Subject: inline gas purifier for cylinder-fed lines

Hello,

We equip laboratories and welding shops. Our customers run nitrogen, argon, helium and hydrogen from cylinders, and damp gas spoils their work. We need a small inline gas purifier with a replaceable cartridge to dry it. We expect to sell 1,500 a year.

It sits in a rigid pipe run with 1/4 NPT male ends facing each other in one line. Our bracket above it has two #10-32 UNF screws on a diagonal, 25.4 mm apart along the pipe and 25.4 mm across it. Fitters carry a 1-1/2 inch spanner. There is room for 60 mm across and 165 mm in height, with another 150 mm free underneath. The pipes often carry it alone, so please stay under 0.85 kg.

The line can see full cylinder pressure, 200 bar. Each unit must take a proof test at 1.5 times that without permanent set. Normal duty is up to 50 standard litres a minute at 5 bar, with no more than 0.1 bar lost. The gas must leave with a dew point of -60 °C or lower, and a cartridge should take up at least 6 g of water. Sites range from -30 to +60 °C.

One person must be able to change the cartridge without undoing a pipe joint. People do forget to vent the line, so the unit must give a clear warning before it can come apart.

We are aiming at a factory cost of 85 euros complete and 18 euros for a spare cartridge. The maker is a bar-turning shop. It has no taper pipe tap, and we can spend only about 2,500 euros on special tooling.

Regards,
Purchasing, gas equipment

**Design reasoning**

## What 200 bar and 6 g of water ask for

I rate the vessel at 207 bar (3,000 psi), just above cylinder pressure, with proof at 310 bar.

A dew point of -60 °C calls for molecular sieve. Type 4A takes up about 20% of its mass in water, so 6 g needs 30 g of beads, or 42 cm³ at 0.72 g/cm³. I allow 50 cm³, which holds 36 g of beads and 7.2 g of water.

## Opening it without touching the pipes

| Choice | Option | Outcome |
|---|---|---|
| Layout | Tube with a port at each end | Each change breaks a pipe joint; rejected |
| | Sealed vessel, thrown away whole | Every spare carries a 207 bar wall; wrong for 18 euros |
| | **Fixed head, removable shell below** | Pipes stay put |
| Bed bore | 22 mm | Even 42 cm³ is 110 mm long, making the unit 184 mm high; rejected |
| | **29.8 mm** | 72.1 mm long, unit 146 mm high |
| Cartridge wall | Carries line pressure | At 0.6 mm: 20.7 × 14.9 / 0.6 = 514 MPa; rejected |
| | **Gas at line pressure on both sides** | Thin tube is enough |
| Shell material | Brass | 104 cm³ weighs 0.88 kg, over the whole limit; rejected |
| | **Aluminium** | 0.28 kg |

Raw gas runs down between shell and cartridge and rises through the bed. It leaves through the middle of the head. The space inside the shell therefore lies ahead of the bed, and a surge presses the cartridge onto its seat.

## The shell wall and floor

The barrel is 44 mm outside and 33 mm inside. Hoop stress at the bore is 20.7 × (22² + 16.5²) / (22² - 16.5²) = 74 MPa, or 111 MPa at proof.

The 8 mm floor, taken as a clamped plate, sees 0.75 × 20.7 × (16.5/8)² = 66 MPa. Its corner has a 3.5 mm radius to spread the bending there. The floor stays flat in the middle so that a spring can stand on it.

A tube with a welded floor would save chips, but 6061-T6 loses strength beside a weld. I turn the shell from bar.

## A closure that warns

A 1-1/2-16 UN thread joins shell and head. End load is 20.7 × π/4 × 34.93² = 19.8 kN. About 10.2 mm of thread engages. Counting half of that as metal at the 36.4 mm minor diameter gives 583 mm² and 34 MPa in shear.

The O-ring seals on a bore, so sealing doesn't depend on tightening torque. The shell's rim simply stops on the head's shoulder. The 34.93 mm bore over a 30.81 mm groove root squeezes the 2.62 mm cord by 21%. On its groove the ring measures about 36.05 mm, so it passes the 36.4 mm thread crests if the shell is held central. A 20° lead-in then closes it down.

At 207 bar, thread friction is about 19,800 × 0.15 × 0.0186 = 55 N·m, beyond a hand. At 5 bar it is only about 1.3 N·m, so friction alone is no safeguard. The ring therefore loses its seat after about 5 mm, roughly three turns, while 8 mm of thread still holds. Gas should then hiss out past the thread before the shell is free. Hydrogen let out this way can catch fire; that stays open until a bleed valve, piped to a safe place, is added that must be opened before the shell can turn.

## Getting two gas paths into a 20 mm head

The taper ports open on the round sides, with the spanner flats between them. Each port's countersink is 14.4 mm across, which leaves 2.8 mm to the top and bottom faces.

The inlet passage is 4.5 mm and stands 10.5 mm off the axis, beside the cartridge socket. At 50 standard litres a minute and 5 bar gauge, gas moves at about 8.7 m/s. Ten dynamic heads come to 0.03 bar. A 2.5 mm hole would lose about 0.28 bar on the same count.

The hollow boss has a 4.4 mm wall above its O-ring groove. Hoop stress there is 73 MPa, or 109 MPa at proof. Gas pressing on the bore brings the equivalent stress to 93 MPa, or 140 MPa at proof, while half-hard bar this thick may yield at about 105 MPa.

## Seating the cartridge blind

The cartridge has a nipple that slides into the head's socket. Its 22 mm neck runs in the boss's 26 mm chamber, so a nipple held upright strays 2 mm at most. The socket's funnel catches 2.3 mm.

One O-ring seals the nipple and another seals the upper cap in its tube. Together they close both ways round the bed.

A spring under the cartridge pushes 2.2 N/mm × 8.5 mm = 19 N. It keeps the nipple seated whichever way the unit is mounted. Two felt pads, each squeezed by 0.6 mm, stop the beads rubbing.

## Materials and processes at 1,500 a year

The tooling budget rules out forging and extrusion dies. I keep it for simple cutting dies and rollers.

| Piece | Material | Process | What it asks of the shape |
|---|---|---|---|
| Head | Brass C360, nickel plated | Turned, milled, drilled | Thread reliefs; room behind each taper thread |
| Shell | Aluminium 6061-T6, black anodised | Bored and threaded in one chucking; flutes ball-milled | Bore within a boring bar's reach; flutes that run out |
| Upper cap | Aluminium 6061-T6 | Turned | Both seal grooves on the outside |
| Lower cap | Aluminium 6061-T6 | Turned, drilled | Holes clear of spring and rolled edge |
| Cartridge tube | Aluminium 3003-H14 | Sawn from drawn tube, rolled over the caps | Thin wall, round beads |
| Filter pads (2) | Polyester felt | Die cut | One thickness |
| Label | PET film | Die cut | Round corners |
| Spring | Stainless steel 304 | Coiled, ends ground | Clear of solid when fitted |

Brass machines faster than stainless steel, which these gases don't need. With no taper tap, the ports are threaded on the lathe. The drilling runs 4.5 mm past the 12 mm thread to give the tool room.

O-rings in standard sizes, stainless mesh screens and sieve beads are bought.

## Order of assembly

1. Stretch the housing O-ring into the head's groove. Screw on the shell, proof-test the pair at 310 bar, then separate and dry them.
2. Fit the upper cap's ring, push the cap into the tube and roll the tube round it.
3. Invert the tube. Add a screen and a pad, then pour and vibrate the beads under dry nitrogen.
4. Add the second pad, the second screen and the lower cap. Press, and roll the tube.
5. Fit the spring and the nipple's O-ring, then push the cartridge into the head.
6. Screw on the shell, leak-test, and apply the label.

## Verdicts and weak spots

| Target | Verdict |
|---|---|
| 60 × 165 mm | Met: 50.8 × 146 mm |
| 150 mm free below | Met: the shell drops about 127 mm to clear the cartridge |
| Under 0.85 kg | Met: about 0.74 kg, though over my own aim of 0.68 kg |
| Pipes, bracket, spanner | Met: 1/4 NPT in line, #10-32 at 25.4 mm each way, 38.1 mm flats; with the pipes in line, the spanner goes on from above, before the bracket |
| 200 bar and proof | To be tested; thick brass bar can be soft, so it first needs a certified yield above 140 MPa, or the boss a thicker wall |
| 0.1 bar loss | To be tested; passages estimated at 0.03 bar |
| -60 °C dew point | To be tested |
| 6 g of water | To be tested; 7.2 g by calculation, but hot gas lowers what the sieve holds, and the dew point rises before the whole bed is full; if it falls short, 19 mm of height is left for a longer bed |
| -30 to +60 °C | To be tested; O-ring grade is rated to -40 °C |
| Change without undoing pipes | Met: about nine turns, then a straight pull |
| Warning before release | To be tested; by geometry, 8 mm of thread is left when the seal opens |
| 85 and 18 euros; tooling | Not costed; brass, the thin rolled cartridge and the lack of forming dies serve them, but all three need quotes |

The thin cartridge bears an estimated 40 bar of difference, still to be tested, so the supply must be opened slowly. Nothing enforces that: the pressure step of a sudden opening must be worked out, and the tube wall thickened if it exceeds 40 bar. Nothing shows when the sieve is spent; changes go by time, gas volume or a moisture reading. The felt holds back coarse bead dust, but there is no fine filter.

design.py (build123d, millimetres) builds the pieces and their assembly, and ends with product, the parts list, where each made piece names the folder of its shop programs. Its other words: bodies: what moves as one, the first standing still; joins: how the copies of a body hold; joints: a tree, each at 0 in the pose drawn; after: joints that move first; holds_by: the pair that keeps a setting, or hand, or load; flexible: thin and springy; stops: copies that meet at the end of a range; springs: their two ends; order: each copy with the way it comes from, and how far; show: about six seconds of the product at work; stands: false if it is held, hung or bolted down; mounted: what a wall, door or bench holds; set: formed after fitting; comes_out: pulls right out; yearly: how many are made in a year; spec: the ratings, loads, sizes and flows of such a product.

FILE: design.py
"""Inline gas purifier, 207 bar: a ported head, a screw-on shell and a replaceable sieve cartridge.

Raw gas runs down between shell and cartridge, rises through the bed, and leaves by the nipple and the head's middle passage.
"""
from math import degrees, radians, sqrt, tan

from build123d import *


BODY_D = 50.8
EDGE = 0.4  # broken edges, and the radius at turned shoulders
DRILL_POINT = 140

# Head
HEAD_H, TOP_CHAMFER = 20, 0.6
FLATS, FLAT_H, FLAT_R = 38.1, 14, 1  # 1-1/2 in spanner
PORT_Z = HEAD_H / 2
PORT_PITCH, PORT_TAPER = 25.4 / 18, 1 / 16  # 1/4 NPT, ASME B1.20.1
PORT_D, PORT_MINOR = 13.68, 11.42  # at the body's crown; once plated, the gauge face (13.62 and 11.36) lies 0.5 under it
PORT_SINK = 14.4
PORT_DRILL, PORT_THREAD_L, PORT_DEPTH = 10.7, 12, 16.5
MOUNT_XY, MOUNT_SINK = 12.7, 5.8
MOUNTS = [(-MOUNT_XY, -MOUNT_XY), (MOUNT_XY, MOUNT_XY)]
MOUNT_D, MOUNT_PITCH, MOUNT_DRILL = 4.83, 25.4 / 32, 4.05  # No. 10-32 UNF, ASME B1.1
MOUNT_THREAD_L, MOUNT_DEPTH = 8, 11
INLET_D, INLET_X, OUTLET_D = 4.5, -10.5, 5.5  # gas passages
OUTLET_TOP = PORT_Z + 3

# Closure: 1-1/2-16 UN, ASME B1.1. Depths count from the head's shoulder.
THREAD_D, THREAD_PITCH, THREAD_MINOR = 38.1, 25.4 / 16, 36.4
BOSS_D = 37.95  # class 2A crest, 37.82 to 38.06 once plated
THREAD_L, RELIEF_W = 13.5, 3.2
BOSS_RELIEF_D, SHELL_RELIEF_D = 35.8, 38.5
BOSS_L, BOSS_THREAD_L = 25, 15
PLENUM_D, PLENUM_L = 26, 22  # inlet chamber in the boss
CEILING = PLENUM_L - BOSS_L

# Housing seal: AS568-123 in a static piston gland
RING_ID, RING_CORD = 29.82, 2.62
LAND_D, NOSE_D, LEAD_ANGLE = 34.93, 34.85, 20
GROOVE_D, GROOVE_W, GROOVE_AT, GROOVE_EDGE = 30.81, 3.6, 22, 0.15
LEAD_L = (THREAD_MINOR - LAND_D) / 2 / tan(radians(LEAD_ANGLE))

# Shell
SHELL_L, BARREL_D, FOOT_R = 126, 44, 2.5
BAND_L, TAPER_ANGLE, BLEND_R = 36.5, 25, 15
BAND_Z = SHELL_L - BAND_L
TAPER_Z = BAND_Z - (BODY_D - BARREL_D) / 2 / tan(radians(TAPER_ANGLE))
FLUTES, FLUTE_R, FLUTE_DEPTH, FLUTE_Z = 8, 8, 1, 110.5
FLUTE_CENTRE, FLUTE_FIRST = BODY_D / 2 + FLUTE_R - FLUTE_DEPTH, 180 / FLUTES
SHELL_CLOCK = 12.5  # where the thread brings the flutes to rest
BORE_D, FLOOR, FLOOR_R = 33, 8, 3.5
LAND_DEPTH = BOSS_L + 1

# Label
LABEL_H, LABEL_Z, LABEL_FACING = 63.5, 8.3, 253
LABEL_L, LABEL_T, LABEL_R = 101.6, 0.1, 2
LABEL_WRAP = degrees(LABEL_L / ((BARREL_D + LABEL_T) / 2))

# Cartridge socket in the head; its gland seal is AS568-012 in a static piston gland
SOCKET_D, SOCKET_L, SOCKET_LEAD, FUNNEL_ANGLE = 12.7, 9, 2.5, 30
SOCKET_MOUTH_D = SOCKET_D + 2 * SOCKET_LEAD * tan(radians(FUNNEL_ANGLE))
SOCKET_Z = CEILING + SOCKET_L
GLAND_RING_ID, GLAND_CORD = 9.25, 1.78
GLAND_GROOVE_D, GLAND_GROOVE_W, GLAND_GROOVE_AT = 9.95, 2.4, 3.7

# Cartridge; AS568-023, with the gland ring's cord and groove width, seals the upper cap in the tube
NIPPLE_D, NIPPLE_LEAD = 12.62, 1.5
NIPPLE_TIP_D = NIPPLE_D - 2 * NIPPLE_LEAD * tan(radians(FUNNEL_ANGLE))
NECK_D, NECK_L = 22, 14  # pilots the nipple to the socket's funnel
CAP_D, CAP_L, PLUG_L = 29.65, 37.8, 5
CAP_RING_ID, CAP_GROOVE_D = 26.7, 27
COLLECTOR_D, COLLECTOR_L = 18, 1.5  # chamber that gathers the gas from the bed
TUBE_D, TUBE_WALL = 31, 0.6
TUBE_ID = TUBE_D - 2 * TUBE_WALL
BEAD_R, BEAD_DEPTH = 1.5, 0.5  # each cap is gripped between a bead and the rolled edge
BEAD_CENTRE = TUBE_ID / 2 + BEAD_R - BEAD_DEPTH
BEAD_AT = sqrt(BEAD_R**2 - (BEAD_CENTRE - CAP_D / 2) ** 2)  # from the cap's inner face
RIM_ID = 27  # inside the rolled edges
DISC_T = 1.5  # lower cap
PILOT_D, PILOT_TIP_D, PILOT_L, PILOT_LEAD = 10.4, 9, 2.5, 1.5  # grips the spring's end coil by 0.4
VENTS, VENT_D, VENT_CIRCLE = 8, 4, 20
SCREEN_D, SCREEN_T = 28.5, 0.4
PAD_D, PAD_T, PAD_SQUEEZE = 30, 3, 0.6  # the tube's bead pinches its rim, so that no dust passes round it

# Spring: 2.2 N/mm, 19 N as fitted
SPRING_D, SPRING_WIRE, SPRING_COILS, SPRING_FREE, SPRING_L = 12, 1, 3, 15.5, 7

# Heights in the product
GLAND_Z = SHELL_L + SOCKET_Z
CAP_Z = GLAND_Z - CAP_L
DISC_Z = FLOOR + SPRING_L
TUBE_L = CAP_Z + PLUG_L - DISC_Z
SCREEN_ZS = [CAP_Z - SCREEN_T, DISC_Z + DISC_T]
PAD_ZS = [SCREEN_ZS[0] - PAD_T, SCREEN_ZS[1] + SCREEN_T]
BED_Z = PAD_ZS[1] + PAD_T - PAD_SQUEEZE
BED_L = PAD_ZS[0] + PAD_SQUEEZE - BED_Z

UP = (Align.CENTER, Align.CENTER, Align.MIN)


def point_length(d):
    """How far a drill's point runs on past its full diameter."""
    return d / 2 / tan(radians(DRILL_POINT / 2))


def half(*corners):
    """The half section of a turned piece, from (diameter, height) corners."""
    return [(d / 2, z) for d, z in corners]


def at(sketch, *corners):
    """A half section's vertices at those (diameter, height) corners."""
    return [sketch.vertices().sort_by_distance((r, z, 0))[0] for r, z in half(*corners)]


def drilling(d, depth, mouth=None):
    """The room of a blind hole that goes down from the origin."""
    with BuildPart() as hole:
        with BuildSketch(Plane.XZ):
            Polygon(*half((0, 0), *(mouth or [(d, 0)]), (d, -depth), (0, -depth - point_length(d))), align=None)
        revolve()
    return hole.part


def tapping(d, length, drill, depth, sink, taper=0):
    """The room of a countersunk, threaded blind hole."""
    sunk = (sink - d) / (2 - taper)
    return drilling(drill, depth, [(sink, 0), (d - taper * sunk, -sunk), (d - taper * length, -length), (drill, -length)])


def groove(d, root, width, z):
    """The corners of an O-ring groove with broken edges, going up."""
    side = [(d, width / 2 + GROOVE_EDGE), (d - 2 * GROOVE_EDGE, width / 2), (root, width / 2)]
    return [(x, z - h) for x, h in side] + [(x, z + h) for x, h in reversed(side)]


def make_head():
    """Origin: the middle of the shoulder that stops the shell."""
    port = tapping(PORT_D, PORT_THREAD_L, PORT_DRILL, PORT_DEPTH, PORT_SINK, PORT_TAPER)
    mount = tapping(MOUNT_D, MOUNT_THREAD_L, MOUNT_DRILL, MOUNT_DEPTH, MOUNT_SINK)
    cross = drilling(OUTLET_D, BODY_D / 2)
    inlet = drilling(INLET_D, PORT_Z - CEILING)
    outlet = drilling(OUTLET_D, OUTLET_TOP - CEILING)
    with BuildPart() as head:
        # Body with its wrench flats
        Cylinder(BODY_D / 2, HEAD_H - FLAT_H, align=UP)
        with BuildSketch(Plane.XY.offset(HEAD_H)) as top:
            Circle(BODY_D / 2)
            Rectangle(2 * BODY_D, FLATS, mode=Mode.INTERSECT)
            fillet(top.vertices().filter_by(lambda v: abs(v.Y) > FLAT_R), FLAT_R)
        extrude(amount=-FLAT_H)
        chamfer(head.edges().group_by(Axis.Z)[-1], TOP_CHAMFER)
        chamfer(head.edges().group_by(Axis.Z)[0], EDGE)
        # Hollow boss, with grooved nose, thread and relief
        with BuildSketch(Plane.XZ) as boss:
            Polygon(*half((0, 0), (0, CEILING), (PLENUM_D, CEILING), (PLENUM_D, -BOSS_L), (NOSE_D, -BOSS_L),
                          *groove(NOSE_D, GROOVE_D, GROOVE_W, -GROOVE_AT),
                          (NOSE_D, -BOSS_THREAD_L), (BOSS_D, (BOSS_D - NOSE_D) / 2 - BOSS_THREAD_L),
                          (BOSS_D, -RELIEF_W), (BOSS_RELIEF_D, -RELIEF_W), (BOSS_RELIEF_D, 0)), align=None)
            chamfer(at(boss, (PLENUM_D, -BOSS_L), (NOSE_D, -BOSS_L)), EDGE)
        revolve()
        # Cartridge socket with its funnel
        with BuildSketch(Plane.XZ):
            Polygon(*half((0, CEILING), (SOCKET_MOUTH_D, CEILING), (SOCKET_D, CEILING + SOCKET_LEAD),
                          (SOCKET_D, SOCKET_Z), (0, SOCKET_Z)), align=None)
        revolve(mode=Mode.SUBTRACT)
        # Inlet at -x
        with Locations(Plane((-BODY_D / 2, 0, PORT_Z), z_dir=(-1, 0, 0))):
            add(port, mode=Mode.SUBTRACT)
        # Outlet at +x, drilled on to the axis
        with Locations(Plane((BODY_D / 2, 0, PORT_Z), z_dir=(1, 0, 0))):
            add([port, cross], mode=Mode.SUBTRACT)
        # Both upright passages
        with Locations(Plane((0, 0, CEILING), x_dir=(1, 0, 0), z_dir=(0, 0, -1))):
            add(outlet, mode=Mode.SUBTRACT)
            with Locations((INLET_X, 0)):
                add(inlet, mode=Mode.SUBTRACT)
        # Bracket holes
        with Locations(*[(x, y, HEAD_H) for x, y in MOUNTS]):
            add(mount, mode=Mode.SUBTRACT)
    return head.part


def make_shell():
    """Origin: the middle of the closed end."""
    thread_z, land_z = SHELL_L - THREAD_L, SHELL_L - LAND_DEPTH
    relief_z = thread_z - RELIEF_W
    outside = half((0, 0), (BARREL_D, 0), (BARREL_D, TAPER_Z), (BODY_D, BAND_Z), (BODY_D, SHELL_L))
    # Thread, relief, lead-in, sealing land and bore
    inside = half((THREAD_D, SHELL_L), (THREAD_D, thread_z), (SHELL_RELIEF_D, thread_z), (SHELL_RELIEF_D, relief_z),
                  (THREAD_MINOR, relief_z), (LAND_D, relief_z - LEAD_L), (LAND_D, land_z),
                  (BORE_D, land_z - (LAND_D - BORE_D) / 2), (BORE_D, FLOOR), (0, FLOOR))
    with BuildPart() as flute:
        with BuildSketch(Plane.YZ):
            SlotCenterPoint((0, BAND_Z), (0, FLUTE_Z), 2 * FLUTE_R)
            split(bisect_by=Plane.YZ)
        revolve()
    with BuildPart() as shell:
        with BuildSketch(Plane.XZ) as section:
            Polygon(*outside, *inside, align=None)
            fillet(at(section, (BARREL_D, 0)), FOOT_R)
            fillet(at(section, (BARREL_D, TAPER_Z)), BLEND_R)
            fillet(at(section, (BORE_D, FLOOR)), FLOOR_R)
            chamfer(at(section, (BODY_D, SHELL_L), (THREAD_D, SHELL_L)), EDGE)
        revolve()
        with PolarLocations(FLUTE_CENTRE, FLUTES, FLUTE_FIRST):
            add(flute.part, mode=Mode.SUBTRACT)
    return shell.part


def make_label():
    """Wrapped round the barrel's axis, from +x."""
    with BuildPart() as label:
        with BuildSketch(Plane.XZ):
            with Locations((BARREL_D / 2, 0)):
                Rectangle(LABEL_T, LABEL_H, align=Align.MIN)
        revolve(revolution_arc=LABEL_WRAP)
        fillet(label.edges().sort_by(SortBy.LENGTH)[:4], LABEL_R)
    return label.part


def make_upper_cap():
    """Origin: the face that bears on the screen."""
    neck_top = PLUG_L + NECK_L
    with BuildPart() as cap:
        with BuildSketch(Plane.XZ) as section:
            Polygon(*half((COLLECTOR_D, 0), (CAP_D, 0), *groove(CAP_D, CAP_GROOVE_D, GLAND_GROOVE_W, PLUG_L / 2), (CAP_D, PLUG_L),
                          (NECK_D, PLUG_L), (NECK_D, neck_top), (NIPPLE_D, neck_top + (NECK_D - NIPPLE_D) / 2),
                          *groove(NIPPLE_D, GLAND_GROOVE_D, GLAND_GROOVE_W, CAP_L - GLAND_GROOVE_AT),
                          (NIPPLE_D, CAP_L - NIPPLE_LEAD), (NIPPLE_TIP_D, CAP_L), (OUTLET_D, CAP_L),
                          (OUTLET_D, COLLECTOR_L), (COLLECTOR_D, COLLECTOR_L)), align=None)
            fillet(at(section, (CAP_D, PLUG_L), (NECK_D, PLUG_L)), EDGE)
        revolve()
    return cap.part


def make_cartridge_tube():
    """As rolled over both caps. Origin: the inside of the lower rolled edge."""
    top = TUBE_L + TUBE_WALL
    with BuildPart() as tube:
        with BuildSketch(Plane.XZ) as section:
            Polygon(*half((RIM_ID, 0), (RIM_ID, -TUBE_WALL), (TUBE_D, -TUBE_WALL), (TUBE_D, top), (RIM_ID, top),
                          (RIM_ID, TUBE_L), (TUBE_ID, TUBE_L), (TUBE_ID, 0)), align=None)
            fillet(at(section, (TUBE_D, -TUBE_WALL), (TUBE_D, top)), EDGE + TUBE_WALL)
            fillet(at(section, (TUBE_ID, 0), (TUBE_ID, TUBE_L)), EDGE)
            with Locations((BEAD_CENTRE, DISC_T + BEAD_AT), (BEAD_CENTRE, TUBE_L - PLUG_L - BEAD_AT)):
                Circle(BEAD_R)
                Circle(BEAD_R - TUBE_WALL, mode=Mode.SUBTRACT)
            Rectangle(TUBE_D, 2 * top, mode=Mode.INTERSECT)
        revolve()
    return tube.part


def make_lower_cap():
    """Origin: the face that the spring pushes on."""
    with BuildPart() as cap:
        with BuildSketch(Plane.XZ) as section:
            Polygon(*half((0, -PILOT_L), (PILOT_TIP_D, -PILOT_L), (PILOT_D, PILOT_LEAD - PILOT_L), (PILOT_D, 0),
                          (CAP_D, 0), (CAP_D, DISC_T), (0, DISC_T)), align=None)
            fillet(at(section, (CAP_D, 0)), EDGE)
        revolve()
        with PolarLocations(VENT_CIRCLE / 2, VENTS):
            Hole(VENT_D / 2)
    return cap.part


def disc(d, height):
    with BuildPart() as part:
        Cylinder(d / 2, height, align=UP)
    return part.part


def make_filter_pad():
    return disc(PAD_D, PAD_T)


def make_screen():
    return disc(SCREEN_D, SCREEN_T)


def make_sieve_bed():
    return disc(TUBE_ID, BED_L)


def make_spring():
    with BuildPart() as spring:
        Cylinder(SPRING_D / 2, SPRING_L, align=UP)
        Hole(SPRING_D / 2 - SPRING_WIRE)
    return spring.part


def o_ring(bore, cord):
    with BuildPart() as ring:
        Torus((bore + cord) / 2, cord / 2)
    return ring.part


def make_housing_o_ring():  # stretched onto its groove's root
    return o_ring(GROOVE_D, RING_CORD)


def make_gland_o_ring():  # stretched onto its groove's root
    return o_ring(GLAND_GROOVE_D, GLAND_CORD)


def make_cap_o_ring():  # stretched onto its groove's root
    return o_ring(CAP_GROOVE_D, GLAND_CORD)


if __name__ == "__main__":
    screen, pad = make_screen(), make_filter_pad()
    assembly = Compound(children=[
        Location((0, 0, SHELL_L)) * make_head(),  # Head-1
        Location((0, 0, SHELL_L - GROOVE_AT)) * make_housing_o_ring(),  # Housing O-ring-1
        Location((0, 0, 0), (0, 0, SHELL_CLOCK)) * make_shell(),  # Shell-1
        Location((0, 0, LABEL_Z), (0, 0, LABEL_FACING - LABEL_WRAP / 2)) * make_label(),  # Label-1
        Location((0, 0, FLOOR)) * make_spring(),  # Spring-1
        Location((0, 0, CAP_Z)) * make_upper_cap(),  # Upper cap-1
        Location((0, 0, GLAND_Z - GLAND_GROOVE_AT)) * make_gland_o_ring(),  # Gland O-ring-1
        Location((0, 0, CAP_Z + PLUG_L / 2)) * make_cap_o_ring(),  # Cap O-ring-1
        Location((0, 0, DISC_Z)) * make_cartridge_tube(),  # Cartridge tube-1
        *[Location((0, 0, z)) * screen for z in SCREEN_ZS],  # Screen
        *[Location((0, 0, z)) * pad for z in PAD_ZS],  # Filter pad
        Location((0, 0, BED_Z)) * make_sieve_bed(),  # Sieve bed-1
        Location((0, 0, DISC_Z)) * make_lower_cap(),  # Lower cap-1
    ])

BAR = 207
THREAD_FREE = 9 * 360  # the thread lets go within nine turns
PULL = PLENUM_L + SOCKET_L + 2  # the nipple is clear of the boss
SHELL_OFF = 360 * round((SHELL_L - FLOOR + PULL) / THREAD_PITCH)  # the shell clears the pulled cartridge
PORT_HEIGHT = SHELL_L + PORT_Z
BELOW, ABOVE = [0, 0, -1], [0, 0, 1]

product = {
    "name": "Inline gas purifier with replaceable cartridge",
    "yearly": 1500,
    "pieces": {
        "Head": {"folder": "head", "material": "brass C360", "finish": "nickel",
                 "threads": [{"male": True, "d": THREAD_D, "pitch": THREAD_PITCH, "from": [0, 0, -RELIEF_W], "to": [0, 0, -THREAD_L]},
                             *[{"male": False, "d": PORT_D, "pitch": PORT_PITCH, "from": [side * BODY_D / 2, 0, PORT_Z],
                                "to": [side * (BODY_D / 2 - PORT_THREAD_L), 0, PORT_Z]} for side in (-1, 1)]]},
        "Shell": {"folder": "shell", "material": "aluminium 6061-T6", "finish": "black anodised",
                  "threads": [{"male": False, "d": THREAD_D, "pitch": THREAD_PITCH, "from": [0, 0, SHELL_L], "to": [0, 0, SHELL_L - THREAD_L]}]},
        "Label": {"folder": "label", "material": "PET", "finish": "white plastic", "flexible": True},
        "Spring": {"folder": "spring", "material": "stainless steel 304", "finish": "stainless steel"},
        "Upper cap": {"folder": "upper_cap", "material": "aluminium 6061-T6", "finish": "aluminium"},
        "Cartridge tube": {"folder": "cartridge_tube", "material": "aluminium 3003-H14", "finish": "aluminium", "set": True},
        "Lower cap": {"folder": "lower_cap", "material": "aluminium 6061-T6", "finish": "aluminium"},
        "Filter pad": {"folder": "filter_pad", "material": "felt", "finish": "white felt"},  # polyester needle felt
        "Screen": {"bought": f"woven wire mesh filter disc {SCREEN_D} x {SCREEN_T}, 50 mesh", "material": "stainless steel 316",
                   "finish": "stainless steel", "grams": 0.7},
        "Sieve bed": {"bought": "molecular sieve 4A, porous beads 1.6 to 2.5 mm", "material": "zeolite", "finish": "#cdb98f ceramic", "grams": 36},
        "Housing O-ring": {"bought": f"ORING {RING_ID}x{RING_CORD}", "material": "rubber NBR, 90 Shore A, low-temperature grade to -40 C"},
        "Gland O-ring": {"bought": f"ORING {GLAND_RING_ID}x{GLAND_CORD}", "material": "rubber NBR, 70 Shore A, low-temperature grade to -40 C"},
        "Cap O-ring": {"bought": f"ORING {CAP_RING_ID}x{GLAND_CORD}", "material": "rubber NBR, 70 Shore A, low-temperature grade to -40 C"},
    },
    "bodies": {
        "head": ["Head-1", "Housing O-ring-1"],
        "shell": ["Shell-1", "Label-1"],
        "cartridge": ["Upper cap-1", "Gland O-ring-1", "Cap O-ring-1", "Cartridge tube-1", "Screen-1", "Screen-2",
                      "Filter pad-1", "Filter pad-2", "Sieve bed-1", "Lower cap-1", "Spring-1"],
    },
    "joins": [["Spring-1", "Lower cap-1", "press"],  # the end coil is sprung over the pilot
              ["Label-1", "Shell-1", "glue"],  # self-adhesive
              ["Cartridge tube-1", "Upper cap-1", "crimp"], ["Cartridge tube-1", "Lower cap-1", "crimp"]],
    "joints": [
        {"name": "unscrew", "type": "screw", "on": "head", "moves": "shell", "at": [0, 0, SHELL_L], "axis": BELOW,
         "pitch": THREAD_PITCH, "range": [0, SHELL_OFF], "comes_out": True},
        # The cartridge can also turn in the socket, to no effect, and is out of it after SOCKET_L
        {"name": "pull", "type": "slide", "on": "head", "moves": "cartridge", "at": [0, 0, GLAND_Z], "axis": BELOW,
         "range": [0, PULL], "after": {"unscrew": SHELL_OFF}, "comes_out": True, "holds_by": ["Gland O-ring-1", "Head-1"]},
    ],
    "stops": [{"joint": "unscrew", "at": 0, "between": ["Shell-1", "Head-1"]},
              {"joint": "pull", "at": 0, "between": ["Upper cap-1", "Head-1"]}],
    # The spring bears on the shell's floor only over the last 8.5 mm of closing, and stays on the cartridge
    "springs": [{"copy": "Spring-1", "from": ["shell", [0, 0, FLOOR]], "to": ["cartridge", [0, 0, DISC_Z]]}],
    "order": [
        {"put": ["Head-1"]},
        {"put": ["Housing O-ring-1"], "from": BELOW, "travel": 10},  # stretched over the nose
        {"group": "cartridge", "steps": [
            {"put": ["Upper cap-1"]},
            {"put": ["Cap O-ring-1"], "from": BELOW, "travel": 10},
            {"put": ["Cartridge tube-1"], "from": BELOW, "travel": 10},  # a tapered sleeve leads the ring in
            {"put": ["Screen-1"], "from": BELOW, "travel": 90},
            {"put": ["Filter pad-1"], "from": BELOW, "travel": 90},
            {"put": ["Sieve bed-1"], "from": BELOW, "travel": 90},  # activated beads, poured under dry nitrogen and vibrated
            {"put": ["Filter pad-2"], "from": BELOW, "travel": 10},
            {"put": ["Screen-2"], "from": BELOW, "travel": 10},
            {"put": ["Lower cap-1"], "from": BELOW, "travel": 10},
            {"put": ["Spring-1"], "from": BELOW, "travel": 10},
            {"put": ["Gland O-ring-1"], "from": ABOVE, "travel": 10}]},
        {"put": ["@cartridge"], "from": BELOW, "travel": PULL},  # kept in a sealed can until it is fitted
        {"put": ["Shell-1"], "from": BELOW, "travel": SHELL_L},  # screwed on for the last 13 mm
        {"put": ["Label-1"], "from": [0, -1, 0], "travel": BODY_D},  # comes flat and is wrapped on
    ],
    "show": [{"move": {"unscrew": THREAD_FREE}, "seconds": 1.5}, {"move": {"unscrew": SHELL_OFF}, "seconds": 1},
             {"move": {"pull": PULL}, "seconds": 0.8}, {"move": {"pull": 0}, "seconds": 0.8},
             {"move": {"unscrew": THREAD_FREE}, "seconds": 1}, {"move": {"unscrew": 0}, "seconds": 1.5}],
    "stands": False,
    "mounted": ["Head-1"],  # hangs in the pipe run or under a bracket
    "spec": {
        "size": [BODY_D, BODY_D, SHELL_L + HEAD_H], "grams": 680, "bar": BAR, "range_c": [-40, 74],
        "mates": [["Head-1", "1/4 NPT", [-BODY_D / 2, 0, PORT_HEIGHT], [-1, 0, 0]],
                  ["Head-1", "1/4 NPT", [BODY_D / 2, 0, PORT_HEIGHT], [1, 0, 0]],
                  *[["Head-1", "#10-32", [x, y, SHELL_L + HEAD_H], ABOVE] for x, y in MOUNTS]],
        "wetted": ["Head-1", "Housing O-ring-1", "Shell-1", "Spring-1", "Upper cap-1", "Gland O-ring-1", "Cap O-ring-1",
                   "Cartridge tube-1", "Screen-1", "Screen-2", "Filter pad-1", "Filter pad-2", "Sieve bed-1", "Lower cap-1"],
        "meets": ["N2", "Ar", "He", "H2"],
        "loads": [{"in": "Shell-1", "bar": BAR}, {"in": "Head-1", "bar": BAR}, {"joint": "unscrew", "newton_metres": 5}],
        "flows": [{"of": "nitrogen", "bar": BAR, "in": [3 - BODY_D / 2, 0, PORT_HEIGHT], "out": [BODY_D / 2 - 3, 0, PORT_HEIGHT], "bore": INLET_D}],
    },
}
